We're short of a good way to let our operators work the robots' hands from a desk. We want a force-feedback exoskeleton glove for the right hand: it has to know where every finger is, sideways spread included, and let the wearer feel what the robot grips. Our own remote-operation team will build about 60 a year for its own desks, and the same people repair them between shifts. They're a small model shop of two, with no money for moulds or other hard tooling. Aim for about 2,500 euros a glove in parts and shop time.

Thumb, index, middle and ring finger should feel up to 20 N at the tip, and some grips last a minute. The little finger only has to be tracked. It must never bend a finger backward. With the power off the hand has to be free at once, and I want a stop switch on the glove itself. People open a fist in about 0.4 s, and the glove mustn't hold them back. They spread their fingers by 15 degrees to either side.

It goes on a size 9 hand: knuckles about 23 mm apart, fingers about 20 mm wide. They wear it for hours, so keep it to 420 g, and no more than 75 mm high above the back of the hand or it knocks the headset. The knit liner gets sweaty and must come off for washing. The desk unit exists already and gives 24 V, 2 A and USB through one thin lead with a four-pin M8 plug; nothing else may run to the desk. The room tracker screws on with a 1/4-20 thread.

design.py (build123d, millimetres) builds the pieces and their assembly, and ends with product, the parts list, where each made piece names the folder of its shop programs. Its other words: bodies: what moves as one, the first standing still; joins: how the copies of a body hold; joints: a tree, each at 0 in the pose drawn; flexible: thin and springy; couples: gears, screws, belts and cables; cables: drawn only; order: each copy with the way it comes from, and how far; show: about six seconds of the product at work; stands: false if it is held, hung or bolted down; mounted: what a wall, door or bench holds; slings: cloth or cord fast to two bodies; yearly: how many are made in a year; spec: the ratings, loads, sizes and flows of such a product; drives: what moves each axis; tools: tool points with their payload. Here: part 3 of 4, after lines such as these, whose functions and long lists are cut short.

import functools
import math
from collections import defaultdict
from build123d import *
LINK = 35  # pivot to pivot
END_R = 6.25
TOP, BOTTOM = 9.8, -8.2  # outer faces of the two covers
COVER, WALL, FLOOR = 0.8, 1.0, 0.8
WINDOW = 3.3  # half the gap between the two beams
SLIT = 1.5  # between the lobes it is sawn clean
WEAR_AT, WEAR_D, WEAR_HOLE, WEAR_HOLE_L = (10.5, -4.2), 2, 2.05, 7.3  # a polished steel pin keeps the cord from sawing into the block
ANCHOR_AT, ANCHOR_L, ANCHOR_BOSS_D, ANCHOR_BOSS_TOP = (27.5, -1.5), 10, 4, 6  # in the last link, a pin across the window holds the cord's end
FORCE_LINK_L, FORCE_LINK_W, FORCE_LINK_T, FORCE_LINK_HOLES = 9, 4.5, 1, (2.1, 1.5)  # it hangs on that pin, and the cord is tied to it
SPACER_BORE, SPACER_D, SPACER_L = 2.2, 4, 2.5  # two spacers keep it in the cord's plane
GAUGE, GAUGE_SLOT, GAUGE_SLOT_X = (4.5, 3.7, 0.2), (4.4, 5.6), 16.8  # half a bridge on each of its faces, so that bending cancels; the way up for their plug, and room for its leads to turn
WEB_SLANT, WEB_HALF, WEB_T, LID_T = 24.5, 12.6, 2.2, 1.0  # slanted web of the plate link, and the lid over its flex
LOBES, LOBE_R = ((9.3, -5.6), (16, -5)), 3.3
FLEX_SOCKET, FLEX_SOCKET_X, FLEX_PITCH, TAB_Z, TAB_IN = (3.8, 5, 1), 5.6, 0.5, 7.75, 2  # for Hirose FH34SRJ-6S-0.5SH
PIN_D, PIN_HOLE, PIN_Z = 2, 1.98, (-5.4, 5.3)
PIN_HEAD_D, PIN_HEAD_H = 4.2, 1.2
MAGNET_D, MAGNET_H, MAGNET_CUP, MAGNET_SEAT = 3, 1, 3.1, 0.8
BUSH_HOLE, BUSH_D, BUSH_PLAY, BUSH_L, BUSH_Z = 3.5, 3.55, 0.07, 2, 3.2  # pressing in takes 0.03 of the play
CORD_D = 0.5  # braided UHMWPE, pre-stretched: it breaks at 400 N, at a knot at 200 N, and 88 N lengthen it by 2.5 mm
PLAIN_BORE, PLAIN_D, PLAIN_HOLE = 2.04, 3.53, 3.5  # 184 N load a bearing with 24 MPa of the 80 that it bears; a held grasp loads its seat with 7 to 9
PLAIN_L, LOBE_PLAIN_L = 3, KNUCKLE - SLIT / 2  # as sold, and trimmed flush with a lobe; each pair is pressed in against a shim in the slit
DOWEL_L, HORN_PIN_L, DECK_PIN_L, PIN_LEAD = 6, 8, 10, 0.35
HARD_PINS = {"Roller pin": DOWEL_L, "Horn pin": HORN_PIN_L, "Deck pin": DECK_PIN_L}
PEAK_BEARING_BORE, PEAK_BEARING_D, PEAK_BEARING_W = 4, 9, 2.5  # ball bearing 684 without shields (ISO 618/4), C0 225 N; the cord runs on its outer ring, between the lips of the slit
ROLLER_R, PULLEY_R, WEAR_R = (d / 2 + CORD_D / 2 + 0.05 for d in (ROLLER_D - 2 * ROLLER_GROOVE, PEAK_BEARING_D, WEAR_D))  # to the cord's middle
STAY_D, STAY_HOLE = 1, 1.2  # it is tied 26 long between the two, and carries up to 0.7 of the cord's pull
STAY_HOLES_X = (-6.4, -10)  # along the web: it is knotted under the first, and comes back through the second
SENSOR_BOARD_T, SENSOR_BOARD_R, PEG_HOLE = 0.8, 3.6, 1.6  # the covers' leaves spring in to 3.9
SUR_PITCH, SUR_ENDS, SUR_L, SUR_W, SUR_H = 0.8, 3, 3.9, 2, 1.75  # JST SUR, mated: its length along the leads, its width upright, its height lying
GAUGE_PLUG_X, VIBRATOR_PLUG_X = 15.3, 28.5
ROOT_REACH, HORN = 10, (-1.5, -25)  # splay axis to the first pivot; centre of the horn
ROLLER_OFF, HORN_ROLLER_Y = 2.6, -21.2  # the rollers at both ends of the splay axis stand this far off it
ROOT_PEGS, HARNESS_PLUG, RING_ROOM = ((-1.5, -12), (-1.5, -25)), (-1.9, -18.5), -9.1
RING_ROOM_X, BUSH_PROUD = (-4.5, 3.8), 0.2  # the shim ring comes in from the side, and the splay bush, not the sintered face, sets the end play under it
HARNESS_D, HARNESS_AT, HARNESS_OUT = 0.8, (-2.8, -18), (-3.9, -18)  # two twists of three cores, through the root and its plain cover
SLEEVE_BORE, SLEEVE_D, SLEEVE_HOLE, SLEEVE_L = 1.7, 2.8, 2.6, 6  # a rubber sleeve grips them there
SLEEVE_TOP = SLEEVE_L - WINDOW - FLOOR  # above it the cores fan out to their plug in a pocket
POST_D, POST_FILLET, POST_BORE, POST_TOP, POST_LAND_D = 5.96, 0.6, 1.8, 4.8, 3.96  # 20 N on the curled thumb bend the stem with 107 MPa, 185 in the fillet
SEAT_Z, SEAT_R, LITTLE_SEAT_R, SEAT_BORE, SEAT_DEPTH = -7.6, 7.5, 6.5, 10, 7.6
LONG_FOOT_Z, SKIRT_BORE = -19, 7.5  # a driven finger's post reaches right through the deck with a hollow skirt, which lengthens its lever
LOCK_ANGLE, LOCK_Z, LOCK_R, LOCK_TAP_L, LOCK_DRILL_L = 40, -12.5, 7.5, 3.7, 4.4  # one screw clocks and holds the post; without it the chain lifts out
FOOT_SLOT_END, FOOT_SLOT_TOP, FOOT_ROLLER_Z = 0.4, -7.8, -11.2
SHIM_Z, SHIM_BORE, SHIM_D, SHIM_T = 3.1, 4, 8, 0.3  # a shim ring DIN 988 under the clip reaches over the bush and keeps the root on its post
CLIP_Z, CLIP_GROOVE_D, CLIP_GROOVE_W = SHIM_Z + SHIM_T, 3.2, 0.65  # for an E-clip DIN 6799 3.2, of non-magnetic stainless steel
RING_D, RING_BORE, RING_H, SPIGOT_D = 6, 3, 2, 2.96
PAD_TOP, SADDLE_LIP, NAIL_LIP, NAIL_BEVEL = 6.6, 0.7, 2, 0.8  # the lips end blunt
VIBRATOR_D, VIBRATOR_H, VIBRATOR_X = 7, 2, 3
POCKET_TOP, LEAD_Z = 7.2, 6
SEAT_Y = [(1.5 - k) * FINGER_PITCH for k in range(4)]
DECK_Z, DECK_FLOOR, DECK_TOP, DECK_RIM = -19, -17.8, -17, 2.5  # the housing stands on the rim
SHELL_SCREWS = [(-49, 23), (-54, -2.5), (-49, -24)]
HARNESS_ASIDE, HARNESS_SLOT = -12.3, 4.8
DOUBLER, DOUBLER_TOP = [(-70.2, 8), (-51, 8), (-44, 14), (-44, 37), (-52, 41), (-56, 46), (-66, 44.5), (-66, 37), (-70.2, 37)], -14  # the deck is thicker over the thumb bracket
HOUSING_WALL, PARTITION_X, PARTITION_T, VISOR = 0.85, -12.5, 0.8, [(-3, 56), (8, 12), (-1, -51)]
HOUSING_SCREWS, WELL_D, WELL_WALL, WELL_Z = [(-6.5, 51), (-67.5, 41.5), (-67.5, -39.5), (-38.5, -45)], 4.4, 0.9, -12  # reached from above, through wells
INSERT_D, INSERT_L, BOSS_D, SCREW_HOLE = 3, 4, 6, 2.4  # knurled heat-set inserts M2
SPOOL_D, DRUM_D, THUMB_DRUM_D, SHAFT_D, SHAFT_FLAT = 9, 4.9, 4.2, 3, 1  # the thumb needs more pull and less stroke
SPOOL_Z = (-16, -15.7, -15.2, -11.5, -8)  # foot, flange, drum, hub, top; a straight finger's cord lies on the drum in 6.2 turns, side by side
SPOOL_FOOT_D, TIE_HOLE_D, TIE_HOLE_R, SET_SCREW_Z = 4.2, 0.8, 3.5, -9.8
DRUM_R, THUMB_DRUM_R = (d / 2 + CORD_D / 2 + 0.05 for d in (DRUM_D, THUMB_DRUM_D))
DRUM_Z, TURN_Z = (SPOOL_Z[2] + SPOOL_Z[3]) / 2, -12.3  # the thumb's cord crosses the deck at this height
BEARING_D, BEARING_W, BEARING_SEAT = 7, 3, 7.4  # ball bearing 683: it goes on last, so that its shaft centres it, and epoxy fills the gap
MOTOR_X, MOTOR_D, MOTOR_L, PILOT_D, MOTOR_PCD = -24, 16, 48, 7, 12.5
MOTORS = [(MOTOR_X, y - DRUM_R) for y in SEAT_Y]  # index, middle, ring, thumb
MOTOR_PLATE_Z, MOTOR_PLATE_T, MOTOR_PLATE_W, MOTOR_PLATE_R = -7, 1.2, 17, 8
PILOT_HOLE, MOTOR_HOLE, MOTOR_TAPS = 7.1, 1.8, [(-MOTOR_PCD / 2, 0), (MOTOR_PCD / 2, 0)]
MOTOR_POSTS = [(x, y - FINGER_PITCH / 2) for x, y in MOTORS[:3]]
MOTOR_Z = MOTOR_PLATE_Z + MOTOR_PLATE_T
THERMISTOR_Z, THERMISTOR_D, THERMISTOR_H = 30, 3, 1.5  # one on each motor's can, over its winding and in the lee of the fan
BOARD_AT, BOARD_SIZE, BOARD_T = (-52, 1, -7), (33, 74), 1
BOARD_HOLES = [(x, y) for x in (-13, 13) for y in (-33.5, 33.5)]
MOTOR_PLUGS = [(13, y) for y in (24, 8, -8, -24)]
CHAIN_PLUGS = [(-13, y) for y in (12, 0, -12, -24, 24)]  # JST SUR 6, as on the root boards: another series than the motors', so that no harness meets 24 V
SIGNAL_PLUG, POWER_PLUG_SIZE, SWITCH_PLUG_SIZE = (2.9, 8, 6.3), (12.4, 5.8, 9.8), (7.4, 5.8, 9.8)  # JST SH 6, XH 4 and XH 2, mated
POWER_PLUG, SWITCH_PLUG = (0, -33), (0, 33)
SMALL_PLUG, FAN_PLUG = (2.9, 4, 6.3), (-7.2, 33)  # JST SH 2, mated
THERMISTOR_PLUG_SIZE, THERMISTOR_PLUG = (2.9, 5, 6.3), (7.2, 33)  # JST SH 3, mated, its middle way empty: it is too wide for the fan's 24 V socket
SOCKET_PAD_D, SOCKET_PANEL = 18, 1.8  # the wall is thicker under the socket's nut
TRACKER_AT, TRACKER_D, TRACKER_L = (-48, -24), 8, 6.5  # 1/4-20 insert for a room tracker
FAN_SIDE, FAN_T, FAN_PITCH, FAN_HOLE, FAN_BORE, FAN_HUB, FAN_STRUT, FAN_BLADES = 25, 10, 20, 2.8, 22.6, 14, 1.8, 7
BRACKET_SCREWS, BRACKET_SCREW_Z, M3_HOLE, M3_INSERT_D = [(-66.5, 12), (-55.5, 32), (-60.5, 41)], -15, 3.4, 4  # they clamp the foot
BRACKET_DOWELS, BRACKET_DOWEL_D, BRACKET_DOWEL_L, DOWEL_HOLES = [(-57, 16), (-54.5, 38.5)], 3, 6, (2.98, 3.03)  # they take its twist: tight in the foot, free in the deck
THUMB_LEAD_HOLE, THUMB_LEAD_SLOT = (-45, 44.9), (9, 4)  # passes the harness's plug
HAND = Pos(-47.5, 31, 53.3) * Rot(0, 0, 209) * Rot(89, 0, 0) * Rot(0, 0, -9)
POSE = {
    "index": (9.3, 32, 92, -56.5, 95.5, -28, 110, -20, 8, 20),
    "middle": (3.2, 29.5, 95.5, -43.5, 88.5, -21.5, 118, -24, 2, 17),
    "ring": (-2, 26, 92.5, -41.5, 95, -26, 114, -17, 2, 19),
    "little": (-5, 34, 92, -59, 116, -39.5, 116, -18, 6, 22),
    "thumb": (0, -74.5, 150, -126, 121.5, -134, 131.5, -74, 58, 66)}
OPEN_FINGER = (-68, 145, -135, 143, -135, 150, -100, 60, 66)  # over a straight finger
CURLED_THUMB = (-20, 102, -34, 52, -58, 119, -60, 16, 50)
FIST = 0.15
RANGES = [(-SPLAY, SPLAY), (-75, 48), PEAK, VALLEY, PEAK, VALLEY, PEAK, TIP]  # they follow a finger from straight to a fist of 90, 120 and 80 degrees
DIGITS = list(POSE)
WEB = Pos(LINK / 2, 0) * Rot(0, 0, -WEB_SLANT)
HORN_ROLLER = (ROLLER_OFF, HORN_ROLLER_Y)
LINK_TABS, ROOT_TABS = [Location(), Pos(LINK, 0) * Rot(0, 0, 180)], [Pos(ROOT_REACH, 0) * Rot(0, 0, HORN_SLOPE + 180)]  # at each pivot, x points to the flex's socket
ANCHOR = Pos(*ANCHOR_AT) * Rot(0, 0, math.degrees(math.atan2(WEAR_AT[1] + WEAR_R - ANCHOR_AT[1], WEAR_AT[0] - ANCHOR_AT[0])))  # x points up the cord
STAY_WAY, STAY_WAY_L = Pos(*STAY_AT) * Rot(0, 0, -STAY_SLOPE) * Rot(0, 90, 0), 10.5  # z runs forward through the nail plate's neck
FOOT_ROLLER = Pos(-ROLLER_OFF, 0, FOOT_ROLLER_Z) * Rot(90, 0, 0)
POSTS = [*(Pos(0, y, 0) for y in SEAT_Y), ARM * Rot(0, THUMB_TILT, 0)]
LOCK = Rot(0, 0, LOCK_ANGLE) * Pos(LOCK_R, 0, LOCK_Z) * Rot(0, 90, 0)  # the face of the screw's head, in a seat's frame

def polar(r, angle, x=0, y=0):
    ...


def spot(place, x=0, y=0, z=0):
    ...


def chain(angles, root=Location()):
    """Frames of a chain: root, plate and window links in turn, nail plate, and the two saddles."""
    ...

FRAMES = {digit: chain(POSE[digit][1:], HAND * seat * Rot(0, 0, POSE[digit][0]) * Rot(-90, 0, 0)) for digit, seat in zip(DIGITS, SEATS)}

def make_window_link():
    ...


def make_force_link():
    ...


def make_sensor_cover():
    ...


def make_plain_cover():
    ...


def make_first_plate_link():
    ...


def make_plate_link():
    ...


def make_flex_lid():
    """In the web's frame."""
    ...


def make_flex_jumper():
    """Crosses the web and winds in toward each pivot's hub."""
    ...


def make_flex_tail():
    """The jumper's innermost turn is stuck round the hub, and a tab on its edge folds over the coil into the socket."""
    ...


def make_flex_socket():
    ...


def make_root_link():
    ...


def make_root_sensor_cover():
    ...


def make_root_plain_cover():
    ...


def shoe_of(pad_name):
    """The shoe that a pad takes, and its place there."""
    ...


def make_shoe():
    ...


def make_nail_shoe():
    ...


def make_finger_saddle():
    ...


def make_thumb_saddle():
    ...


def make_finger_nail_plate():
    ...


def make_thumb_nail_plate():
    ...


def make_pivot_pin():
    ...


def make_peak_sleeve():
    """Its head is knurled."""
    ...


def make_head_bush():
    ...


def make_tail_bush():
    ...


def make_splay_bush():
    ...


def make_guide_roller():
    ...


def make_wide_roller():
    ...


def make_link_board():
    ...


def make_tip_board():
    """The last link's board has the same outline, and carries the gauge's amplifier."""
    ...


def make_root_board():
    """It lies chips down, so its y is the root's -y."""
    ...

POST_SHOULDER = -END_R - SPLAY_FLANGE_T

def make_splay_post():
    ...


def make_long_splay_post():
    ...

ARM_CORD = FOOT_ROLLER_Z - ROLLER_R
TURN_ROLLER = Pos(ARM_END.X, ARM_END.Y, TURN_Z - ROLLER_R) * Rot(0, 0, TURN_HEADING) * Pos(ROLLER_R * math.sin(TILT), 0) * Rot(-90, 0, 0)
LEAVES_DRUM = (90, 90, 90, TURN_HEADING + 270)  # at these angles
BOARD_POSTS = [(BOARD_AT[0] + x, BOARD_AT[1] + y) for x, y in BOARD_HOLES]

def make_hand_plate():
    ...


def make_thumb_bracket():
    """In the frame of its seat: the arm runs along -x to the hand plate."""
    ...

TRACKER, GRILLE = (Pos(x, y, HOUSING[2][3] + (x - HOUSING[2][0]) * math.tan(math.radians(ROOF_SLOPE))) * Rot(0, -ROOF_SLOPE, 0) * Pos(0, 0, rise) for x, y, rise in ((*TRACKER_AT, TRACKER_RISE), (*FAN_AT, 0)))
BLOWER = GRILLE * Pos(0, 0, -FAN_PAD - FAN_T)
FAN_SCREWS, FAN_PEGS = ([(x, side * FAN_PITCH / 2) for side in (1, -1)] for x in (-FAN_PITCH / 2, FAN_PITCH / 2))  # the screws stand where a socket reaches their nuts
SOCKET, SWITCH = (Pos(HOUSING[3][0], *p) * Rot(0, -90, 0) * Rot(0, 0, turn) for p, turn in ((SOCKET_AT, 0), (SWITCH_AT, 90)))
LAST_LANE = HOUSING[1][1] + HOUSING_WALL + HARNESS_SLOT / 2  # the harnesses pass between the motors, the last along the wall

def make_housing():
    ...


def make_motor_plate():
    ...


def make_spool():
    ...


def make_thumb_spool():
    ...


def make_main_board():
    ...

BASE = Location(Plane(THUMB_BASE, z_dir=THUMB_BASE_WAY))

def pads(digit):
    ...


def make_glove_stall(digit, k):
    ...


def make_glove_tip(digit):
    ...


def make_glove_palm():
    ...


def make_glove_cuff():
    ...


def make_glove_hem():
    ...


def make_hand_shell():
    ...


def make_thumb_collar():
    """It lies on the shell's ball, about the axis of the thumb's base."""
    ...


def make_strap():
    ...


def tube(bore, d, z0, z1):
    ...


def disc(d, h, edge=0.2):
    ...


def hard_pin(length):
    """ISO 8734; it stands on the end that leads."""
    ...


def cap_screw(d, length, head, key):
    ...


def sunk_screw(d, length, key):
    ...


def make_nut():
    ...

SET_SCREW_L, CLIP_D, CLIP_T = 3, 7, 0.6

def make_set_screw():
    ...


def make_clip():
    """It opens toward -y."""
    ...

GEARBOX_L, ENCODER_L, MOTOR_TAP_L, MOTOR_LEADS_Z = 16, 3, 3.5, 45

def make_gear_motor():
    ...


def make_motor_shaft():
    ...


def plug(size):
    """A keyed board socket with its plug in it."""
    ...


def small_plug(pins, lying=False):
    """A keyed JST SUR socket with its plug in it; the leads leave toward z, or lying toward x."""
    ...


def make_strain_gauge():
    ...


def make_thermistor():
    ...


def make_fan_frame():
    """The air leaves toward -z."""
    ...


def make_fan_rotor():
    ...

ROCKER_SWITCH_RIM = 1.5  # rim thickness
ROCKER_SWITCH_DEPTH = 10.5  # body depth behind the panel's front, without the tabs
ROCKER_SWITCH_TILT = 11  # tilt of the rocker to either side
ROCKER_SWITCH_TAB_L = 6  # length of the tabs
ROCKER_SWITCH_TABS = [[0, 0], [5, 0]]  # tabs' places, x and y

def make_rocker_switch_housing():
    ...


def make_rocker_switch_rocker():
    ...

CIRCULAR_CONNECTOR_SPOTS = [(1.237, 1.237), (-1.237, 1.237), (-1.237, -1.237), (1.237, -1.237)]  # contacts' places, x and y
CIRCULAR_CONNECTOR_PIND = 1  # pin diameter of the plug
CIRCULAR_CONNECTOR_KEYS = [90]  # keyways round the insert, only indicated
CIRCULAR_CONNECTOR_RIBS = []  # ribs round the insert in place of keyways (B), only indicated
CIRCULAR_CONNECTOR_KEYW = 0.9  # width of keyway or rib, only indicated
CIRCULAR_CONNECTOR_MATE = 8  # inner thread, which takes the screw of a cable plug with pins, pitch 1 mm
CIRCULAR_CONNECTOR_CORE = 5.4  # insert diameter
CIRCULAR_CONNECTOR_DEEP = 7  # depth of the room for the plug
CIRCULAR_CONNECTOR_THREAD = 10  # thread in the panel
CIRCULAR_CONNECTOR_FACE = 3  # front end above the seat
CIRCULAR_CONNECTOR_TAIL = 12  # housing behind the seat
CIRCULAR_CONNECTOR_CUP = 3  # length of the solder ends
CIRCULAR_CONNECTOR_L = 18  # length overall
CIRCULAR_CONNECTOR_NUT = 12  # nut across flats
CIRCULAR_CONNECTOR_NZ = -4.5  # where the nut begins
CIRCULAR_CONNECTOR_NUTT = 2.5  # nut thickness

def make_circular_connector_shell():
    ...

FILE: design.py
def make_circular_connector_insert():
    with BuildPart() as insert:
        with Locations((0, 0, -CIRCULAR_CONNECTOR_TAIL)):
            Cylinder(CIRCULAR_CONNECTOR_MATE / 2 - 0.03, CIRCULAR_CONNECTOR_TAIL + CIRCULAR_CONNECTOR_FACE - CIRCULAR_CONNECTOR_DEEP, align=(Align.CENTER, Align.CENTER, Align.MIN))
            Cylinder(CIRCULAR_CONNECTOR_CORE / 2, CIRCULAR_CONNECTOR_TAIL + CIRCULAR_CONNECTOR_FACE - 0.5, align=(Align.CENTER, Align.CENTER, Align.MIN))
        for turn in CIRCULAR_CONNECTOR_KEYS:  # keyways of the coding
            with Locations(Location((0, 0, CIRCULAR_CONNECTOR_FACE), (0, 0, turn)) * Location((CIRCULAR_CONNECTOR_CORE / 2, 0, 0))):
                Box(0.7, CIRCULAR_CONNECTOR_KEYW, 2 * CIRCULAR_CONNECTOR_DEEP, mode=Mode.SUBTRACT)
        for turn in CIRCULAR_CONNECTOR_RIBS:  # coding B has a rib instead, so that no A plug enters
            with Locations(Location((0, 0, CIRCULAR_CONNECTOR_FACE - 0.5 - CIRCULAR_CONNECTOR_DEEP / 2), (0, 0, turn)) * Location((CIRCULAR_CONNECTOR_CORE / 2, 0, 0))):
                Box(1.2, CIRCULAR_CONNECTOR_KEYW, CIRCULAR_CONNECTOR_DEEP)
        with Locations(*CIRCULAR_CONNECTOR_SPOTS):
            Cylinder(CIRCULAR_CONNECTOR_PIND / 2 + 0.23, 3 * CIRCULAR_CONNECTOR_L, mode=Mode.SUBTRACT)
    return insert.part


def make_circular_connector_contacts():
    with BuildPart() as contacts:
        with BuildSketch(Plane.XY.offset(-CIRCULAR_CONNECTOR_TAIL - CIRCULAR_CONNECTOR_CUP)):
            with Locations(*CIRCULAR_CONNECTOR_SPOTS):
                Circle(CIRCULAR_CONNECTOR_PIND / 2 + 0.2)
        extrude(amount=CIRCULAR_CONNECTOR_L - 0.8)
        for z, depth in ((CIRCULAR_CONNECTOR_FACE - 0.8, -CIRCULAR_CONNECTOR_DEEP), (-CIRCULAR_CONNECTOR_TAIL - CIRCULAR_CONNECTOR_CUP, CIRCULAR_CONNECTOR_CUP - 0.8)):  # for the plug's pins, and for the solder
            with BuildSketch(Plane.XY.offset(z)):
                with Locations(*CIRCULAR_CONNECTOR_SPOTS):
                    Circle(CIRCULAR_CONNECTOR_PIND / 2 + 0.02)
            extrude(amount=depth, mode=Mode.SUBTRACT)
    return contacts.part


def make_circular_connector_nut():
    with BuildPart() as nut:
        with BuildSketch(Plane.XY.offset(CIRCULAR_CONNECTOR_NZ)):
            RegularPolygon(CIRCULAR_CONNECTOR_NUT / 2, 6, major_radius=False)
            Circle(CIRCULAR_CONNECTOR_THREAD / 2 + 0.04, mode=Mode.SUBTRACT)
        extrude(amount=CIRCULAR_CONNECTOR_NUTT)
    return nut.part


# ---------------------------------------------------------------- where each copy goes, what holds it, and in which order

PLACES, BODIES, JOINS, JOINTS = defaultdict(list), defaultdict(list, hand=[]), [], []
X, Y, Z = (1, 0, 0), (0, 1, 0), (0, 0, 1)
FLIP = Rot(180, 0, 0)


def at(frame, *point):
    return [round(v, 3) for v in spot(frame, *point)]


def way(frame, direction, length=1):
    return [round(v, 5) for v in (spot(frame, *direction) - frame.position).normalized() * length]


def put(steps, piece, body, place, frame=None, direction=Z, travel=15, held=(), path=None):
    """Places a copy on a body, joins it (held: other copy, how), and adds its step; it comes from a direction of the frame."""
    PLACES[piece].append(place)
    copy = f"{piece}-{len(PLACES[piece])}"
    BODIES[body].append(copy)
    if held:
        JOINS.append([copy, *held])
    if path:
        steps.append({"put": [copy], "path": path})
    elif steps:
        steps.append({"put": [copy], "from": way(frame or place, direction), "travel": travel})
    else:
        steps.append({"put": [copy]})
    return copy


def group(steps, name, inner, **move):
    steps += [{"group": name, "steps": inner}, {"put": ["@" + name], **move}]


def hinge(name, on, moves, frame, axis=Z, **words):
    JOINTS.append({"name": name, "type": "hinge", "on": on, "moves": moves, "at": at(frame), "axis": way(frame, axis), **words})


def guide_roller(steps, body, place, holder, bearing, pin, **way_in):
    for side in (Location(), FLIP):
        put(steps, bearing, body, place * side * Pos(0, 0, SLIT / 2), held=(holder, "press"))
    disk = put(steps, "Guide roller", body, place, **way_in)
    put(steps, pin, body, place * Pos(0, 0, -HARD_PINS[pin] / 2), held=(disk, "press"))


def wide_roller(steps, name, place, holder, pin, way_in):
    inner = []
    tyre = put(inner, "Wide roller", "hand", place)
    put(inner, "Roller bearing", "hand", place * Pos(0, 0, -PLAIN_L / 2), held=(tyre, "press"))
    group(steps, name, inner, **{"from": way(place, way_in), "travel": 15})
    put(steps, pin, "hand", place * Pos(0, 0, -HARD_PINS[pin] / 2), held=(holder, "press"))


def bushes(steps, body, place, link):
    for piece, side in (("Head bush", Location()), ("Tail bush", FLIP)):
        put(steps, piece, body, place * side * Pos(0, 0, BUSH_Z), held=(link, "press"))


def screws(steps, places, piece="Screw", travel=45):
    """Each gets a drop of low-strength threadlocker."""
    for place in places:
        put(steps, piece, "hand", place, travel=travel)


def inserts(steps, places, holder, piece="Insert"):
    for place in places:
        put(steps, piece, "hand", place, held=(holder, "press"))


LINKS = ["root", "plate 1", "window 1", "plate 2", "window 2", "plate 3", "window 3", "nail", "saddle 1", "saddle 2"]
AXES = [*(f"A{k}" for k in range(1, 9)), "saddle 1", "saddle 2"]
PARENTS = [None, 0, 1, 2, 3, 4, 5, 6, 3, 5]
DRIVEN = ["index", "middle", "ring", "thumb"]
BOARD_FACE = Pos(0, 0, TOP - COVER) * FLIP
MAIN, GLOVED = {}, {}  # each link's own copy; what is fast to the glove


def circuit(digit, body, links):
    """A chain's boards and jumpers are plugged together on the bench, and lowered into the links as one; the gauges are plugged in on the way, 20 mm above the last link."""
    frames, steps = FRAMES[digit], []
    for k, frame in enumerate(frames[:7]):
        if k % 2:
            put(steps, "Flex jumper", body[k], frame * WEB, direction=(0, 0, -1), held=(links[k], "glue"))
            continue
        inner, face = [], frame * BOARD_FACE * Pos(0, 0, SENSOR_BOARD_T)
        board = put(inner, {0: "Root board", 6: "Tip board"}.get(k, "Link board"), body[k], frame * BOARD_FACE, held=(links[k], "glue"))
        for tab in {0: ROOT_TABS, 6: LINK_TABS[:1]}.get(k, LINK_TABS):
            put(inner, "Flex socket", body[k], frame * tab, direction=(0, 0, -1), held=(board, "solder"))
            put(inner, "Flex tail", body[k], frame * tab, direction=(-1, 0, 0), travel=TAB_IN + 0.5, held=(links[k], "glue"))
        plugs = {0: [("Harness plug", HARNESS_PLUG)], 6: [("Vibrator plug", (VIBRATOR_PLUG_X, 0)), ("Gauge plug", (GAUGE_PLUG_X, 0))][:1 + (digit in DRIVEN)]}
        for piece, (x, y) in plugs.get(k, []):
            put(inner, piece, body[k], face * Pos(x, -y), held=(board, "solder"))
        if k:
            group(steps, f"{body[k]} board", inner, **{"from": way(frame, Z), "travel": 15})
        else:
            steps += inner
    return steps


def shod(steps, digit, k, body):
    """A saddle or nail plate with its shoe."""
    name, frame = pads(digit)[k], FRAMES[digit][k]
    block = put(steps, name, body, frame)
    if k == 7:
        put(steps, "Vibration motor", body, frame * Pos(VIBRATOR_X, POCKET_TOP) * Rot(-90, 0, 0), held=(block, "glue"))
    shoe, place = shoe_of(name)
    GLOVED[digit, k] = put(steps, shoe, body, frame * place, direction=(-1, 0, 0), travel=25, held=(block, "snap"))
    return block


def build_chain(order, digit, post):
    frames, body, steps = FRAMES[digit], [f"{digit} {link}" for link in LINKS], []
    root = frames[0]
    axle = root * Rot(90, 0, 0)  # z along the splay axis
    links = [put(steps, "Root link", body[0], root)]
    bushes(steps, body[0], root * Pos(ROOT_REACH, 0), links[0])
    guide_roller(steps, body[0], root * Pos(*HORN_ROLLER), links[0], "Roller bearing", "Horn pin", direction=X)
    put(steps, "Cable sleeve", body[0], root * Pos(*HARNESS_AT, SLEEVE_TOP - SLEEVE_L / 2), held=(links[0], "press"))
    put(steps, "Splay bush", body[0], axle * Pos(0, 0, POST_SHOULDER), direction=(0, 0, -1), held=(links[0], "press"))
    foot = []
    stem = put(foot, "Long splay post" if digit in DRIVEN[:3] else "Splay post", "hand", post)
    wide_roller(foot, f"{digit} foot roller", post * FOOT_ROLLER, stem, "Roller pin", (0, -1, 0))
    group(steps, f"{digit} post", foot, **{"from": way(post, (0, 0, -1)), "travel": 20})
    put(steps, "Shim ring", "hand", axle * Pos(0, 0, SHIM_Z), path=[way(axle, Z, POST_TOP + RING_H + 1 - SHIM_Z), way(axle, X, sum(RING_ROOM_X) / 2), way(axle, Y, 15)])
    put(steps, "Clip", "hand", axle * Pos(0, 0, CLIP_Z), direction=Y, held=(stem, "snap"))
    put(steps, "Ring magnet", "hand", axle * Pos(0, 0, POST_TOP), held=(stem, "glue"), path=[way(axle, Z, RING_H + 0.1), way(axle, Y, 15)])
    for k in range(1, 8):
        frame, inner = frames[k], []
        if k == 7:
            links.append(shod(inner, digit, k, body[k]))
        elif k % 2:
            links.append(put(inner, "Plate link" if k > 1 else "First plate link", body[k], frame))
            for lobe in LOBES:
                guide_roller(inner, body[k], frame * Pos(*lobe), links[k], "Lobe bearing", "Roller pin", direction=(0, -1, 0))
            put(inner, "Peak bearing", body[k], frame * Pos(LINK, 0), direction=Y)
            peak_sleeve = put(inner, "Peak sleeve", body[k], frame * Pos(LINK, 0), held=(links[k], "press"))
        else:
            links.append(put(inner, "Window link", body[k], frame))
            for x in (0, LINK):
                bushes(inner, body[k], frame * Pos(x, 0), links[k])
            put(inner, "Wear pin", body[k], frame * Pos(*WEAR_AT, DOWEL_L / 2) * FLIP, held=(links[k], "glue"))
        if k == 6:
            sensor = []
            strip = put(sensor, "Force link", body[k], frame * ANCHOR * Pos(0, 0, -FORCE_LINK_T / 2))
            faces = [frame * ANCHOR * side * Pos(0, 0, FORCE_LINK_T / 2) for side in (Location(), FLIP)] * (digit in DRIVEN)
            for face in faces:
                put(sensor, "Strain gauge", body[k], face * Pos(FORCE_LINK_L / 2, 0), held=(strip, "glue"))
            group(inner, f"{digit} force link", sensor, **{"from": way(frame, (0, -1, 0)), "travel": 15})
            for face in faces:
                put(inner, "Spacer", body[k], face * Pos(0, 0, (WINDOW - FORCE_LINK_T / 2 - SPACER_L) / 2), frame, (0, -1, 0))
            JOINS.append([strip, put(inner, "Anchor pin", body[k], frame * Pos(*ANCHOR_AT, ANCHOR_L / 2) * FLIP, held=(links[k], "glue")), "linked"])
        group(steps, body[k], inner, **{"from": way(frame if k > 1 else root, (*polar(1, 45), 0) if k == 7 else X), "travel": 25})
        if k in (3, 5):
            saddle, inner = 8 + (k == 5), []
            shod(inner, digit, saddle, body[saddle])
            group(steps, body[saddle], inner, **{"from": way(frames[saddle], Y), "travel": 15})
        carrier = k - 1 + k % 2
        pin = put(steps, "Pivot pin", body[carrier], frame, travel=20, held=(links[k] if k % 2 else peak_sleeve, "press"))
        put(steps, "Magnet", body[carrier], frame * Pos(0, 0, PIN_Z[1] + PIN_HEAD_H - MAGNET_SEAT), held=(pin, "glue"))
    group(steps, f"{digit} circuit", circuit(digit, body, links), **{"from": way(root, Z), "travel": 15})
    for k in (1, 3, 5):
        put(steps, "Flex lid", body[k], frames[k] * WEB, held=(links[k], "glue"))
    for k in (0, 2, 4, 6):
        put(steps, "Sensor cover" if k else "Root sensor cover", body[k], frames[k], held=(links[k], "snap"))
        put(steps, "Plain cover" if k else "Root plain cover", body[k], frames[k], direction=(0, 0, -1), held=(links[k], "snap"))
    group(order, f"{digit} chain", steps, path=[way(post, Z, SEAT_Z - LONG_FOOT_Z + 3), way(axle, Z if digit == "thumb" else X, 90)])
    screws(order, [post * LOCK], "Lock screw", travel=8)
    MAIN[digit] = links
    for k, (axis, now) in enumerate(zip(AXES, POSE[digit])):
        free = {"slack": True} if k > 7 else {"limp": True, "range": [RANGES[k][0] - now, RANGES[k][1] - now]}
        hinge(f"{digit} {axis}", body[PARENTS[k]] if k else "hand", body[k], frames[k] if k else axle, **free)


ORDER = []
hand_plate = put(ORDER, "Hand plate", "hand", HAND)
inserts(ORDER, [HAND * Pos(*p, z) for places, z in ((MOTOR_POSTS, MOTOR_PLATE_Z), (BOARD_POSTS, BOARD_AT[2]), (HOUSING_SCREWS, DOUBLER_TOP)) for p in places], hand_plate)
wide_roller(ORDER, "turn roller", HAND * TURN_ROLLER * FLIP, hand_plate, "Deck pin", Y)

steps = []
bracket = put(steps, "Thumb bracket", "hand", HAND * POSTS[4])
inserts(steps, [HAND * Pos(*p, DECK_Z) for p in BRACKET_SCREWS], bracket, "Bracket insert")
for p in BRACKET_DOWELS:
    put(steps, "Bracket dowel", "hand", HAND * Pos(*p, DECK_Z - BRACKET_DOWEL_L / 2), held=(bracket, "press"))
group(ORDER, "thumb bracket", steps, **{"from": way(HAND, (0, 0, -1)), "travel": 20})
screws(ORDER, [HAND * Pos(*p, BRACKET_SCREW_Z) for p in BRACKET_SCREWS], "Bracket screw")

for digit in ("little", "ring", "middle", "index", "thumb"):
    build_chain(ORDER, digit, HAND * POSTS[DIGITS.index(digit)])

steps, MOTOR_PAIRS = [], {}
put(steps, "Motor plate", "hand", HAND * Pos(0, 0, MOTOR_PLATE_Z))
for k, (digit, centre) in enumerate(zip(DRIVEN, MOTORS)):
    axis, spool = HAND * Pos(*centre), f"{digit} spool"
    case = put(steps, "Gear motor", "hand", axis * Pos(0, 0, MOTOR_Z), travel=20)
    shaft = put([], "Gear motor shaft", spool, axis * Pos(0, 0, MOTOR_Z), held=(f"Bearing inner ring-{k + 1}", "press"))  # a light push fit, which pulls out by hand
    steps[-1]["put"].append(shaft)
    MOTOR_PAIRS[digit] = [case, shaft]
    put(steps, "Thermistor", "hand", axis * Pos(0, 0, THERMISTOR_Z), direction=X, held=(case, "glue"))
    for tap in MOTOR_TAPS:
        put(steps, "Motor screw", "hand", axis * Pos(*tap, MOTOR_PLATE_Z) * FLIP)
    put(steps, "Thumb spool" if digit == "thumb" else "Spool", spool, axis, direction=(0, 0, -1))
    put(steps, "Set screw", spool, axis * Pos(0, -SHAFT_FLAT - SET_SCREW_L, SET_SCREW_Z) * Rot(90, 0, 0), travel=5)  # on the flat, with threadlocker
group(ORDER, "drives", steps, **{"from": way(HAND, Z), "travel": 60})
screws(ORDER, [HAND * Pos(*p, MOTOR_Z) for p in MOTOR_POSTS])
for digit, centre in zip(DRIVEN, MOTORS):
    seat = HAND * Pos(*centre, SPOOL_Z[0] - BEARING_W)
    put(ORDER, "Bearing outer ring", "hand", seat, direction=(0, 0, -1), travel=6, held=(hand_plate, "glue"))
    ORDER[-1]["put"].append(put([], "Bearing inner ring", f"{digit} spool", seat))

steps = []
shell = put(steps, "Hand shell", "hand", HAND)
inserts(steps, [HAND * Pos(*p, DECK_Z) for p in SHELL_SCREWS], shell)
put(steps, "Thumb collar", "hand", HAND * BASE, held=(shell, "glue"))
steps.append({"put": [put([], "Strap", "hand", HAND, held=(shell, "sew"))], "in_place": "threaded"})
group(ORDER, "hand shell", steps, path=[way(HAND, (0, 0, -1), 1), way(HAND, (0, -1, 0), 45), way(HAND, (-1, 0, 0), 100)])
screws(ORDER, [HAND * Pos(*p, DOUBLER_TOP) for p in SHELL_SCREWS], "Long screw")

steps, BOARD_TOP = [], HAND * Pos(*BOARD_AT) * Pos(0, 0, BOARD_T)
main_board = put(steps, "Main board", "hand", HAND * Pos(*BOARD_AT))
for piece, places in (("Signal plug", MOTOR_PLUGS), ("Harness plug", CHAIN_PLUGS), ("Power plug", [POWER_PLUG]), ("Switch plug", [SWITCH_PLUG]),
                      ("Small plug", [FAN_PLUG]), ("Thermistor plug", [THERMISTOR_PLUG])):
    for p in places:
        put(steps, piece, "hand", BOARD_TOP * Pos(*p), held=(main_board, "solder"))
group(ORDER, "main board", steps, **{"from": way(HAND, Z), "travel": 50})
screws(ORDER, [BOARD_TOP * Pos(*p) for p in BOARD_HOLES])

steps = []
housing = put(steps, "Housing", "hand", HAND)
put(steps, "Tracker insert", "hand", HAND * TRACKER, held=(housing, "press"))  # melted in like the others
put(steps, "Fan frame", "hand", HAND * BLOWER, path=[way(HAND * BLOWER, (0, 0, -1), 2), way(HAND, (0, 0, -1), 55)])
steps[-1]["put"].append(put([], "Fan rotor", "fan", HAND * BLOWER))
hinge("fan", "hand", "fan", HAND * BLOWER)
for p in FAN_SCREWS:
    screws(steps, [HAND * GRILLE * Pos(*p)], "Fan screw", travel=20)
    put(steps, "Fan nut", "hand", HAND * BLOWER * Pos(*p) * FLIP, path=[way(HAND * BLOWER, (0, 0, -1), 5), way(HAND, (0, 0, -1), 50)])
put(steps, "Socket", "hand", HAND * SOCKET, travel=20)
steps[-1]["put"] += [put([], "Socket insert", "hand", HAND * SOCKET, held=("Socket-1", "glue")), put([], "Socket contacts", "hand", HAND * SOCKET)]  # potted, as sold
put(steps, "Socket nut", "hand", HAND * SOCKET * Pos(0, 0, -SOCKET_PANEL - CIRCULAR_CONNECTOR_NZ - CIRCULAR_CONNECTOR_NUTT), direction=(0, 0, -1), travel=16)
put(steps, "Stop switch", "hand", HAND * SWITCH, travel=20, held=(housing, "snap"))
steps[-1]["put"].append(put([], "Stop rocker", "rocker", HAND * SWITCH))
hinge("stop switch", "hand", "rocker", HAND * SWITCH * Pos(0, 0, ROCKER_SWITCH_RIM / 2), Y, range=[0, 2 * ROCKER_SWITCH_TILT], holds_by=["Stop rocker-1", "Stop switch-1"])
group(ORDER, "housing", steps, **{"from": way(HAND, Z), "travel": 70})  # its three plugs go in while it is held up there, on their service loops
screws(ORDER, [HAND * Pos(*p, WELL_Z) for p in HOUSING_SCREWS], travel=65)


def draw_in(piece, body, place, *held, how="sew"):
    copy = put([], piece, body, place)
    ORDER.append({"put": [copy], "in_place": "threaded"})
    JOINS.extend([copy, other, how] for other in held)
    return copy


palm = draw_in("Glove palm", "hand", HAND, shell, how="glue")  # self-adhesive hook tape in the shell grips it, and it peels out
draw_in("Glove cuff", "hand", HAND)
draw_in("Glove hem", "hand", HAND)
# The nail plates' shoes are sewn on tight. The saddles ride on the finger and only press on it, their shoes tacked with slack elastic thread: as the finger straightens they slide
SLINGS = []
for digit in DIGITS:
    bodies, holds = ["hand", *(f"{digit} {LINKS[k]}" for k in (8, 9, 7))], [palm, *(GLOVED[digit, k] for k in (8, 9, 7))]
    for k, part in enumerate(("root", "middle", "end")):
        SLINGS.append([draw_in(f"Glove {digit} {part}", bodies[k], Location(), *holds[k:k + 2]), *bodies[k:k + 2]])
    draw_in(f"Glove {digit} tip", bodies[3], Location(), holds[3])

# ---------------------------------------------------------------- the cords

def cord(angles):
    """The taut cord of a chain, in the root's plane: its length, and its points as (link, place, heading)."""
    frames = chain(angles)
    guides = [(0, (0, END_R), 0), (0, HORN_ROLLER, ROLLER_R)]  # link, centre, radius: plus if it lies left of the cord
    for k in (1, 3, 5):
        guides += [(k, LOBES[0], ROLLER_R)] * (angles[k - 1] > -60)  # it passes between the two lobes' rollers
        guides += [(k, LOBES[1], -ROLLER_R), (k, (LINK, 0), PULLEY_R), (k + 1, WEAR_AT, -WEAR_R)]
    guides = [(k, spot(frames[k], *centre), r) for k, centre, r in guides + [(6, tuple(spot(ANCHOR, FORCE_LINK_L))[:2], 0)]]
    while True:
        spans = [(b - a, s - r) for (_, a, r), (_, b, s) in zip(guides, guides[1:])]
        headings = [math.degrees(math.atan2(d.Y, d.X) - math.asin(step / d.length)) for d, step in spans]
        wraps = [((after - before) * math.copysign(1, r) + 130) % 360 - 130 for (_, _, r), before, after in zip(guides[1:], headings, headings[1:])]
        if min(wraps) >= 0:
            break
        del guides[1 + wraps.index(min(wraps))]  # the cord doesn't touch this one
    length = sum(math.sqrt(d.length ** 2 - step ** 2) for d, step in spans) + sum(math.radians(w) * abs(r) for w, (_, _, r) in zip(wraps, guides[1:]))
    points = []
    for (k, centre, r), heading, wrap in zip(guides, [headings[0], *headings], [0, *wraps, 0]):
        count = math.ceil(wrap / 70) if wrap > 12 and abs(r) > 1 else 0
        for turn in ([wrap * n / count for n in range(count + 1)] if count else [wrap / 2]):
            along = heading + math.copysign(turn, r)
            points.append((k, polar(r, along - 90, centre.X, centre.Y), along))
        if r == PULLEY_R:  # on through the window link's block
            points.append((k + 1, polar(5, along, *points[-1][1]), along))
    return length, points


def point(body, frame, place, direction):
    return [body, at(frame, *place), way(frame, direction)]


def cord_cable(digit):
    post, root = HAND * POSTS[DIGITS.index(digit)], FRAMES[digit][0]
    through = []
    if digit in DRIVEN:
        spool = HAND * Pos(*MOTORS[DRIVEN.index(digit)])
        end, (r, turns) = LEAVES_DRUM[DRIVEN.index(digit)], (THUMB_DRUM_R, 5) if digit == "thumb" else (DRUM_R, 3)  # two turns and more stay on the drum at full curl
        through += [point(f"{digit} spool", spool, (0, TIE_HOLE_R, z), (0, 0, -1)) for z in (SET_SCREW_Z, SPOOL_Z[3])]
        wound = 360 * turns + 90 - end
        for n in range(1, 4 * turns + 1):
            angle = wound * n / (4 * turns)
            through.append(point("hand", spool, (*polar(r, 90 - angle), SPOOL_Z[3] - CORD_D * (0.6 + angle / 360)), (*polar(1, -angle), 0)))
    else:
        through.append(point("hand", post, (-LOCK_R - 1, 0, ARM_CORD), X))  # knotted behind its seat
    if digit == "thumb":
        through += [point("hand", HAND * TURN_ROLLER, (0, -ROLLER_R, 0), (-1, 0, 0)), point("hand", post, (-35, 0, ARM_CORD), X)]
    through += [point("hand", post, (-ROLLER_OFF, 0, ARM_CORD), X), point("hand", post, (ROLLER_R - ROLLER_OFF, 0, FOOT_ROLLER_Z), Z)]
    through += [point(f"{digit} {LINKS[k]}", root, place, (*polar(1, heading), 0)) for k, place, heading in cord(POSE[digit][1:])[1]]
    return {"d": CORD_D, "finish": "dark grey UHMWPE braid" if digit in DRIVEN else "dark grey rubber", "through": through}  # the little finger's is elastic, and only keeps its chain folded


def stay(digit):
    link, nail = (f"{digit} {LINKS[5]}", FRAMES[digit][5] * WEB), (f"{digit} {LINKS[7]}", FRAMES[digit][7] * STAY_WAY)
    first, second = STAY_HOLES_X
    return {"d": STAY_D, "finish": "white UHMWPE braid", "through": [
        point(*link, (first, WEB_T / 2, 0), (0, -1, 0)), point(*link, ((first + second) / 2, -(WEB_T + STAY_D) / 2 - 0.2, 0), (-1, 0, 0)), point(*link, (second, WEB_T / 2, 0), Y),
        point(*nail, (0, 0, 0), Z), point(*nail, (0, 0, STAY_WAY_L), Z)]}


STROKE = {digit: dict(zip(AXES[1:], (end - now for end, now in zip(CURLED_THUMB if digit == "thumb" else OPEN_FINGER, POSE[digit][1:])))) for digit in DIGITS}
WIND = {digit: round(math.degrees((cord(POSE[digit][1:])[0] - cord(CURLED_THUMB if digit == "thumb" else OPEN_FINGER)[0]) / (THUMB_DRUM_R if digit == "thumb" else DRUM_R))) for digit in DRIVEN}
for digit, centre in zip(DRIVEN, MOTORS):
    hinge(f"{digit} spool", "hand", f"{digit} spool", HAND * Pos(*centre, DRUM_Z), range=sorted((0 if digit == "thumb" else round(-FIST * WIND[digit]), WIND[digit])))


# ---------------------------------------------------------------- the leads

def lead(d, finish, *through):
    return {"d": d, "finish": finish, "through": list(through)}


DOWN, BACK = (0, 0, -1), (-1, 0, 0)
BOARD_UNDER = TOP - COVER - SENSOR_BOARD_T
GAUGE_BIGHT = (27, 2, 4.4, 6.3)  # its end, its side, and the heights of its two runs
GAUGE_RISE_X, GAUGE_BEND_R = 18.4, 1  # the leads come up through the slot here, and dip into it again to enter their plug
LOOP_R, SOCKET_LOOP, SWITCH_LOOP, FAN_LOOP = 7, (-45, -13, 20), (-45, 7, 20), (-47, 43, 15)  # service loops over the main board make the housing's leads 110 long or more


def harness(digit, socket, side, colour):
    """Three of the six cores, from the plug on the root board to that on the main board."""
    root, body, z = FRAMES[digit][0], f"{digit} root", side - HARNESS_AT[1]
    (x, y), out = HARNESS_AT, HARNESS_OUT[0]
    through = [point(body, root, (HARNESS_PLUG[0], HARNESS_PLUG[1] - 3 * side, BOARD_UNDER - SUR_L), DOWN), point(body, root, (x, y - side, SLEEVE_TOP), DOWN),
               point(body, root, (x, y - side, -WINDOW - FLOOR), DOWN), point(body, root, (out, y - side, BOTTOM), (-0.5, 0, -1))]
    if digit == "thumb":
        x, y = THUMB_LEAD_HOLE
        through += [point(body, root, (-4.5 + side, -6, BOTTOM - 4.5), Y), point("hand", HAND, (x + side, y, DECK_Z - 2), Z), point("hand", HAND, (x + side, y, 0), Z)]
    else:
        y = max(SEAT_Y[DIGITS.index(digit)] + HARNESS_ASIDE, LAST_LANE)
        through += [point("hand", HAND, (PARTITION_X, y, z), BACK), point("hand", HAND, (MOTOR_X - 5, y - 0.9 * (digit == "little"), z - 2), BACK)]
    x, y = socket[0], socket[1] + 3 * side
    through += [point("hand", BOARD_TOP, (x + 4, y + 4 * (digit == "thumb"), SIGNAL_PLUG[2] + 2.6), (-1, -(digit == "thumb"), 0)), point("hand", BOARD_TOP, (x, y, SUR_L), DOWN)]
    return lead(HARNESS_D, colour, *through)


def vibrator_lead(digit, side, colour):
    nail, link = (f"{digit} nail", FRAMES[digit][7]), (f"{digit} window 3", FRAMES[digit][6])
    return lead(0.3, colour, point(*nail, (VIBRATOR_X + side, POCKET_TOP + 0.6, 3), Z), point(*nail, (VIBRATOR_X + side, PAD_TOP, LEAD_Z - 0.4), (0, -1, 0)),
                point(*nail, (5 + side, 2.5, LEAD_Z + 0.8), (0, -1, 0.2)), point(*link, (LINK, side - 3.2, BOARD_UNDER - 1.1), BACK),
                point(*link, (VIBRATOR_PLUG_X - SUR_W / 2 + SUR_L, side, BOARD_UNDER - 1), BACK))


def gauge_leads(digit):
    """Four leads, about 30 long, whose slack lies in a bight in the upper beam; two jumpers round the link's edge take the supply to the half bridge below."""
    body, link, leads = f"{digit} window 3", FRAMES[digit][6], []
    tab, top, mouth, (x, y, low, high) = FORCE_LINK_L / 2 + 1.5, FORCE_LINK_T / 2 + GAUGE[2], BOARD_UNDER - SUR_L, GAUGE_BIGHT
    for k, colour in enumerate(("red", "green", "white", "black")):
        side, lane = SUR_PITCH * (k - 1.5), y + 0.4 * k
        through = [point(body, link * ANCHOR, (tab, -side, top), (1, 0, 1))]
        if colour == "white":  # the lower half's signal
            through = [point(body, link * ANCHOR, (tab, -side, -top), (0, -1, -0.5)), point(body, link * ANCHOR, (tab + 1, -FORCE_LINK_W / 2 - 0.6, 0), Z)]
        through += [point(body, link, (GAUGE_RISE_X, side, WINDOW), Z), point(body, link, (GAUGE_SLOT_X + 4, lane, low), X), point(body, link, (x - 1, lane, low), X),
                    point(body, link, (x, lane, (low + high) / 2), Z), point(body, link, (x - 1, lane, high), BACK), point(body, link, (GAUGE_SLOT_X + 4, lane, high), BACK),
                    point(body, link, (GAUGE_PLUG_X + 2 * GAUGE_BEND_R, side, mouth), DOWN), point(body, link, (GAUGE_PLUG_X + GAUGE_BEND_R, side, mouth - GAUGE_BEND_R), BACK),
                    point(body, link, (GAUGE_PLUG_X, side, mouth), Z)]
        leads.append(lead(0.3, f"{colour} rubber", *through))
    for side, colour in ((1, "red rubber"), (-1, "black rubber")):
        leads.append(lead(0.3, colour, *(point(body, link * ANCHOR, (tab - 1, side * aside, z), heading) for aside, z, heading in (
            (1.2, top, (0, side, 0.5)), (FORCE_LINK_W / 2 + 0.6, 0, DOWN), (1.2, -top, (0, -side, 0.5))))))
    return leads


def chain_leads(digit, socket):
    leads = [harness(digit, socket, side, colour) for side, colour in ((-0.42, "dark grey rubber"), (0.42, "black rubber"))]
    leads += [vibrator_lead(digit, *wire) for wire in ((0.4, "red rubber"), (-0.4, "blue rubber"))]
    if digit in DRIVEN:
        leads += gauge_leads(digit)
    return leads


def hub_leads():
    leads = []
    for (x, y), socket in zip(MOTORS, MOTOR_PLUGS):
        for side, d, colour in ((-2, 0.7, "red rubber"), (-1, 0.7, "black rubber"), (1.5, 1, "grey rubber")):
            leads.append(lead(d, colour, point("hand", HAND, (x - MOTOR_D / 2 - 1, y + side, MOTOR_Z + MOTOR_LEADS_Z), (-0.3, 0, -1)),
                              point("hand", HAND, (x - MOTOR_D / 2 - 1.6, y + side, MOTOR_Z + MOTOR_L / 2), DOWN),
                              point("hand", BOARD_TOP, (socket[0], socket[1] + side, SIGNAL_PLUG[2]), DOWN)))
    for k, (cup, colour) in enumerate(zip(CIRCULAR_CONNECTOR_SPOTS, ("red", "white", "green", "black"))):
        leads.append(lead(1.1, f"{colour} rubber", point("hand", HAND * SOCKET, (*cup, -CIRCULAR_CONNECTOR_TAIL - CIRCULAR_CONNECTOR_CUP), DOWN), *service_loop(SOCKET_LOOP, 1.2 * k, 5.5, 1.75),
                          point("hand", BOARD_TOP, (POWER_PLUG[0] + 2.5 * (1.5 - k), POWER_PLUG[1], POWER_PLUG_SIZE[2]), DOWN)))
    for k, ((x, _), side) in enumerate(zip(ROCKER_SWITCH_TABS, (-1.25, 1.25))):
        leads.append(lead(1.1, "red rubber", point("hand", HAND * SWITCH, (x, 0, -ROCKER_SWITCH_DEPTH - ROCKER_SWITCH_TAB_L), DOWN), *service_loop(SWITCH_LOOP, 1.2 * k, 3, 1.5),
                          point("hand", BOARD_TOP, (SWITCH_PLUG[0] + side + 2, SWITCH_PLUG[1] - 12, SWITCH_PLUG_SIZE[2] + 3.5 - 1.2 * k), Y),
                          point("hand", BOARD_TOP, (SWITCH_PLUG[0] + side, SWITCH_PLUG[1], SWITCH_PLUG_SIZE[2]), (0, 0.5, -1))))
    for k, (side, colour) in enumerate(((0.5, "red rubber"), (-0.5, "black rubber"))):
        leads.append(lead(0.8, colour, point("hand", HAND * BLOWER, (side, FAN_SIDE / 2 - 1, 0), (0, 1, -1)), *service_loop(FAN_LOOP, 0.9 * k, 2, 1.75),
                          point("hand", BOARD_TOP, (FAN_PLUG[0], FAN_PLUG[1] + side, SMALL_PLUG[2]), DOWN)))
    return leads + thermistor_leads()


def service_loop(centre, aside, pitch, turns):
    """A loose coil that begins at its underside and advances toward -y."""
    x, y, z = centre
    angles = range(-90, round(360 * turns) - 89, 90)
    return [point("hand", HAND, (x + dx, y - aside - pitch * (angle + 90) / 360, z + dz), (-dz, -pitch / (2 * math.pi), dx)) for angle in angles for dx, dz in [polar(LOOP_R, angle)]]


def thermistor_leads():
    """The four are in series: one lead to the first, three between them, and one back from the last."""
    x, half = MOTOR_X + MOTOR_D / 2 + THERMISTOR_H / 2, THERMISTOR_D / 2
    ends = [[point("hand", HAND, (x, y + side * half, THERMISTOR_Z), Y) for side in (-1, 1)] for _, y in MOTORS]
    home = lambda side, z: [point("hand", HAND, (MOTOR_X, MOTORS[0][1] + MOTOR_D / 2 + 1, z), BACK), point("hand", HAND, (MOTOR_X - 13, MOTORS[0][1] + MOTOR_D / 2 - 2, z - 16), (-0.3, -0.1, -1)),
                            point("hand", BOARD_TOP, (THERMISTOR_PLUG[0], THERMISTOR_PLUG[1] + side, THERMISTOR_PLUG_SIZE[2]), DOWN)]
    low = THERMISTOR_Z - THERMISTOR_D
    back = [point("hand", HAND, (x, MOTORS[3][1], THERMISTOR_Z - half), DOWN), *(point("hand", HAND, (x, y, low), Y) for y in (MOTORS[3][1] + 2, MOTORS[0][1]))]
    return [lead(0.5, "red rubber", ends[0][1], *home(-1, THERMISTOR_Z)), *(lead(0.5, "red rubber", second[1], first[0]) for first, second in zip(ends, ends[1:])),
            lead(0.5, "black rubber", *back, *home(1, low))]


GREY, AMBER = "#797c80 plastic", "#a4662a plastic"

if __name__ == "__main__":
    def copies(piece, shape):
        return [place * shape for place in PLACES[piece]]

    assembly = Compound(children=[
        *copies("Window link", make_window_link()),  # Window link
        *copies("Sensor cover", make_sensor_cover()),  # Sensor cover
        *copies("Plain cover", make_plain_cover()),  # Plain cover
        *copies("Plate link", make_plate_link()),  # Plate link
        *copies("First plate link", make_first_plate_link()),  # First plate link
        *copies("Flex lid", make_flex_lid()),  # Flex lid
        *copies("Flex jumper", make_flex_jumper()),  # Flex jumper
        *copies("Flex tail", make_flex_tail()),  # Flex tail
        *copies("Flex socket", make_flex_socket()),  # Flex socket
        *copies("Root link", make_root_link()),  # Root link
        *copies("Root sensor cover", make_root_sensor_cover()),  # Root sensor cover
        *copies("Root plain cover", make_root_plain_cover()),  # Root plain cover
        *copies("Finger saddle", make_finger_saddle()),  # Finger saddle
        *copies("Thumb saddle", make_thumb_saddle()),  # Thumb saddle
        *copies("Finger nail plate", make_finger_nail_plate()),  # Finger nail plate
        *copies("Thumb nail plate", make_thumb_nail_plate()),  # Thumb nail plate
        *copies("Shoe", make_shoe()),  # Shoe
        *copies("Nail shoe", make_nail_shoe()),  # Nail shoe
        *copies("Force link", make_force_link()),  # Force link
        *copies("Pivot pin", make_pivot_pin()),  # Pivot pin
        *copies("Roller pin", hard_pin(DOWEL_L)),  # Roller pin
        *copies("Horn pin", hard_pin(HORN_PIN_L)),  # Horn pin
        *copies("Deck pin", hard_pin(DECK_PIN_L)),  # Deck pin
        *copies("Roller bearing", tube(PLAIN_BORE, PLAIN_D, 0, PLAIN_L)),  # Roller bearing
        *copies("Lobe bearing", tube(PLAIN_BORE, PLAIN_D, 0, LOBE_PLAIN_L)),  # Lobe bearing
        *copies("Head bush", make_head_bush()),  # Head bush
        *copies("Tail bush", make_tail_bush()),  # Tail bush
        *copies("Guide roller", make_guide_roller()),  # Guide roller
        *copies("Wide roller", make_wide_roller()),  # Wide roller
        *copies("Peak sleeve", make_peak_sleeve()),  # Peak sleeve
        *copies("Peak bearing", tube(PEAK_BEARING_BORE, PEAK_BEARING_D, -PEAK_BEARING_W / 2, PEAK_BEARING_W / 2)),  # Peak bearing
        *copies("Link board", make_link_board()),  # Link board
        *copies("Tip board", make_tip_board()),  # Tip board
        *copies("Root board", make_root_board()),  # Root board
        *copies("Splay post", make_splay_post()),  # Splay post
        *copies("Long splay post", make_long_splay_post()),  # Long splay post
        *copies("Splay bush", make_splay_bush()),  # Splay bush
        *copies("Shim ring", tube(SHIM_BORE, SHIM_D, 0, SHIM_T)),  # Shim ring
        *copies("Clip", make_clip()),  # Clip
        *copies("Hand plate", make_hand_plate()),  # Hand plate
        *copies("Thumb bracket", make_thumb_bracket()),  # Thumb bracket
        *copies("Housing", make_housing()),  # Housing
        *copies("Motor plate", make_motor_plate()),  # Motor plate
        *copies("Spool", make_spool()),  # Spool
        *copies("Thumb spool", make_thumb_spool()),  # Thumb spool
        *copies("Set screw", make_set_screw()),  # Set screw
        *copies("Gear motor", make_gear_motor()),  # Gear motor
        *copies("Main board", make_main_board()),  # Main board
        *copies("Hand shell", make_hand_shell()),  # Hand shell
        *copies("Thumb collar", make_thumb_collar()),  # Thumb collar
        *copies("Strap", make_strap()),  # Strap
        *copies("Glove palm", make_glove_palm()),  # Glove palm
        *copies("Glove cuff", make_glove_cuff()),  # Glove cuff
        *copies("Glove hem", make_glove_hem()),  # Glove hem
        *copies("Gear motor shaft", make_motor_shaft()),  # Gear motor shaft
        *copies("Stop switch", make_rocker_switch_housing()),  # Stop switch
        *copies("Stop rocker", make_rocker_switch_rocker()),  # Stop rocker
        *copies("Socket", make_circular_connector_shell()),  # Socket
        *copies("Socket insert", make_circular_connector_insert()),  # Socket insert
        *copies("Socket contacts", make_circular_connector_contacts()),  # Socket contacts
        *copies("Socket nut", make_circular_connector_nut()),  # Socket nut
        *copies("Wear pin", disc(WEAR_D, DOWEL_L)),  # Wear pin
        *copies("Anchor pin", disc(WEAR_D, ANCHOR_L)),  # Anchor pin
        *copies("Bracket dowel", disc(BRACKET_DOWEL_D, BRACKET_DOWEL_L, 0.3)),  # Bracket dowel
        *copies("Magnet", disc(MAGNET_D, MAGNET_H, 0.15)),  # Magnet
        *copies("Ring magnet", tube(RING_BORE, RING_D, 0, RING_H)),  # Ring magnet
        *copies("Cable sleeve", tube(SLEEVE_BORE, SLEEVE_D, -SLEEVE_L / 2, SLEEVE_L / 2)),  # Cable sleeve
        *copies("Vibration motor", disc(VIBRATOR_D, VIBRATOR_H)),  # Vibration motor
        *copies("Strain gauge", make_strain_gauge()),  # Strain gauge
        *copies("Spacer", tube(SPACER_BORE, SPACER_D, 0, SPACER_L)),  # Spacer
        *copies("Thermistor", make_thermistor()),  # Thermistor
        *copies("Fan frame", make_fan_frame()),  # Fan frame
        *copies("Fan rotor", make_fan_rotor()),  # Fan rotor
        *copies("Bearing outer ring", tube(4.4, BEARING_D, 0, BEARING_W)),  # Bearing outer ring
        *copies("Bearing inner ring", tube(SHAFT_D, 4.3, 0, BEARING_W)),  # Bearing inner ring
        *copies("Motor screw", cap_screw(1.6, 4, 3, 1.5)),  # Motor screw
        *copies("Screw", cap_screw(2, 5, 3.8, 1.5)),  # Screw
        *copies("Long screw", cap_screw(2, 8, 3.8, 1.5)),  # Long screw
        *copies("Bracket screw", cap_screw(3, 8, 5.5, 2.5)),  # Bracket screw
        *copies("Fan screw", cap_screw(2, 16, 3.8, 1.5)),  # Fan screw
        *copies("Fan nut", make_nut()),  # Fan nut
        *copies("Lock screw", sunk_screw(2, 5, 1.3)),  # Lock screw
        *copies("Insert", tube(2, INSERT_D, -INSERT_L, 0)),  # Insert
        *copies("Bracket insert", tube(3, M3_INSERT_D, -INSERT_L, 0)),  # Bracket insert
        *copies("Tracker insert", tube(6.35, TRACKER_D, -TRACKER_L, 0)),  # Tracker insert
        *copies("Signal plug", plug(SIGNAL_PLUG)),  # Signal plug
        *copies("Power plug", plug(POWER_PLUG_SIZE)),  # Power plug
        *copies("Switch plug", plug(SWITCH_PLUG_SIZE)),  # Switch plug
        *copies("Small plug", plug(SMALL_PLUG)),  # Small plug
        *copies("Thermistor plug", plug(THERMISTOR_PLUG_SIZE)),  # Thermistor plug
        *copies("Harness plug", small_plug(6)),  # Harness plug
        *copies("Gauge plug", small_plug(4)),  # Gauge plug
        *copies("Vibrator plug", small_plug(2, lying=True)),  # Vibrator plug
        Location() * make_glove_stall("index", 0),  # Glove index root-1
        Location() * make_glove_stall("index", 1),  # Glove index middle-1
        Location() * make_glove_stall("index", 2),  # Glove index end-1
        Location() * make_glove_tip("index"),  # Glove index tip-1
        Location() * make_glove_stall("middle", 0),  # Glove middle root-1
        Location() * make_glove_stall("middle", 1),  # Glove middle middle-1
        Location() * make_glove_stall("middle", 2),  # Glove middle end-1
        Location() * make_glove_tip("middle"),  # Glove middle tip-1
        Location() * make_glove_stall("ring", 0),  # Glove ring root-1
        Location() * make_glove_stall("ring", 1),  # Glove ring middle-1
        Location() * make_glove_stall("ring", 2),  # Glove ring end-1
        Location() * make_glove_tip("ring"),  # Glove ring tip-1
        Location() * make_glove_stall("little", 0),  # Glove little root-1
        Location() * make_glove_stall("little", 1),  # Glove little middle-1
        Location() * make_glove_stall("little", 2),  # Glove little end-1
        Location() * make_glove_tip("little"),  # Glove little tip-1
        Location() * make_glove_stall("thumb", 0),  # Glove thumb root-1
        Location() * make_glove_stall("thumb", 1),  # Glove thumb middle-1
        Location() * make_glove_stall("thumb", 2),  # Glove thumb end-1
        Location() * make_glove_tip("thumb"),  # Glove thumb tip-1
    ])


def made(name, material="PETG", finish=GREY, **words):
    return {name: {"folder": name.lower().replace(" ", "_"), "material": material, "finish": finish, **words}}


def thread(male, d, pitch, start, end):
    return {"male": male, "d": d, "pitch": pitch, "from": list(start), "to": list(end)}


MOTOR = "coreless DC gear motor 16 x 48 mm, 24 V, 8 ohm, 12 mN m/A, 580 rpm, planetary gearbox 33:1, with encoder"
FLEX = {"bought": "polyimide flex jumper, 6 cores at 0.5, 3.5 wide, rolled copper, with a side tab at each end, gold-plated and stiffened to 0.30 +/- 0.03", "material": "polyimide", "finish": AMBER, "flexible": True}
PLAIN_BEARING = {"material": "polyamide, fibre-filled", "finish": "dark grey plastic"}
BLOWER_NAME = "axial fan 25 x 25 x 10, 24 V 1 W, 4 m3/h"
ROCKER_SWITCH = "rectangular rocker switch 15 x 10.5, cut-out 13.5 x 8.5, 1-pole, 3 A"
CONNECTOR = "circular connector M8 A, 4 pins, panel, front mount, 30 V, 3 A"
KNIT_GLOVE = {"bought": "knit liner glove, size 9", "material": "fabric", "finish": "white fabric"}
FAN = {"index A1": 3, "middle A1": 2, "ring A1": -2, "little A1": -7}
SHOWN = 0.8

OPEN = {**{f"{digit} spool": round(SHOWN * WIND[digit]) for digit in DRIVEN[:3]}, **{f"little {axis}": round(SHOWN * turn) for axis, turn in STROKE["little"].items()},
        **{f"{digit} {axis}": round(SHOWN * STROKE[digit][axis]) for digit in DRIVEN[:3] for axis in AXES[7:]}}
BEND = {"thumb spool": WIND["thumb"] / 2, "thumb A1": 5, **{f"thumb {axis}": STROKE["thumb"][axis] / 2 for axis in AXES[7:]}}

product = {
    "name": "Force-feedback exoskeleton glove, right hand",
    "yearly": 60,
    "pieces": {
        **{name: entry for piece in ("Window link", "Plate link", "First plate link", "Flex lid", "Finger saddle", "Thumb saddle", "Finger nail plate", "Thumb nail plate")
           for name, entry in made(piece).items()},
        **{name: entry for piece in ("Sensor cover", "Plain cover", "Root sensor cover", "Root plain cover") for name, entry in made(piece, "PA12").items()},
        **made("Root link", "PA12"),  # no layers lie across the wall of its splay bore, which carries 9 MPa at 88 N
        **made("Hand plate", "PA12"),  # it carries the warm motors
        **made("Housing", "PA12"),
        **made("Shoe", "PA12"),
        **made("Nail shoe", "PA12"),
        **made("Force link", "aluminium 7075-T6", "aluminium"),
        **made("Thumb bracket", "PA12", finish="#3c3d40 plastic"),
        **made("Hand shell", "PA12", finish="#3c3d40 plastic"),
        **made("Thumb collar", "PA12"),
        "Strap": {"bought": "hook-and-loop strap, 16 wide", "material": "fabric", "finish": "black fabric"},
        **made("Pivot pin", "stainless steel 303", "stainless steel"),
        **{piece: {"bought": f"hardened dowel pin 2 m6 x {length}, steel, ISO 8734", "material": "hardened steel, 60 HRC", "finish": "ground steel", "grams": round(0.025 * length, 2)}
           for piece, length in HARD_PINS.items()},
        "Roller bearing": {"bought": "polymer plain bearing 2 x 3.5 x 3, self-lubricating, 80 MPa", **PLAIN_BEARING, "grams": 0.03},
        "Lobe bearing": {"bought": "polymer plain bearing 2 x 3.5 x 2.25, self-lubricating, 80 MPa, trimmed from the stock length", **PLAIN_BEARING, "grams": 0.02},
        **made("Head bush", "acetal (POM)", "black plastic"),
        **made("Tail bush", "acetal (POM)", "black plastic"),
        **made("Splay bush", "acetal (POM)", "black plastic"),
        **{name: entry for piece in ("Guide roller", "Wide roller", "Peak sleeve") for name, entry in made(piece, "aluminium 6061-T6", "aluminium").items()},
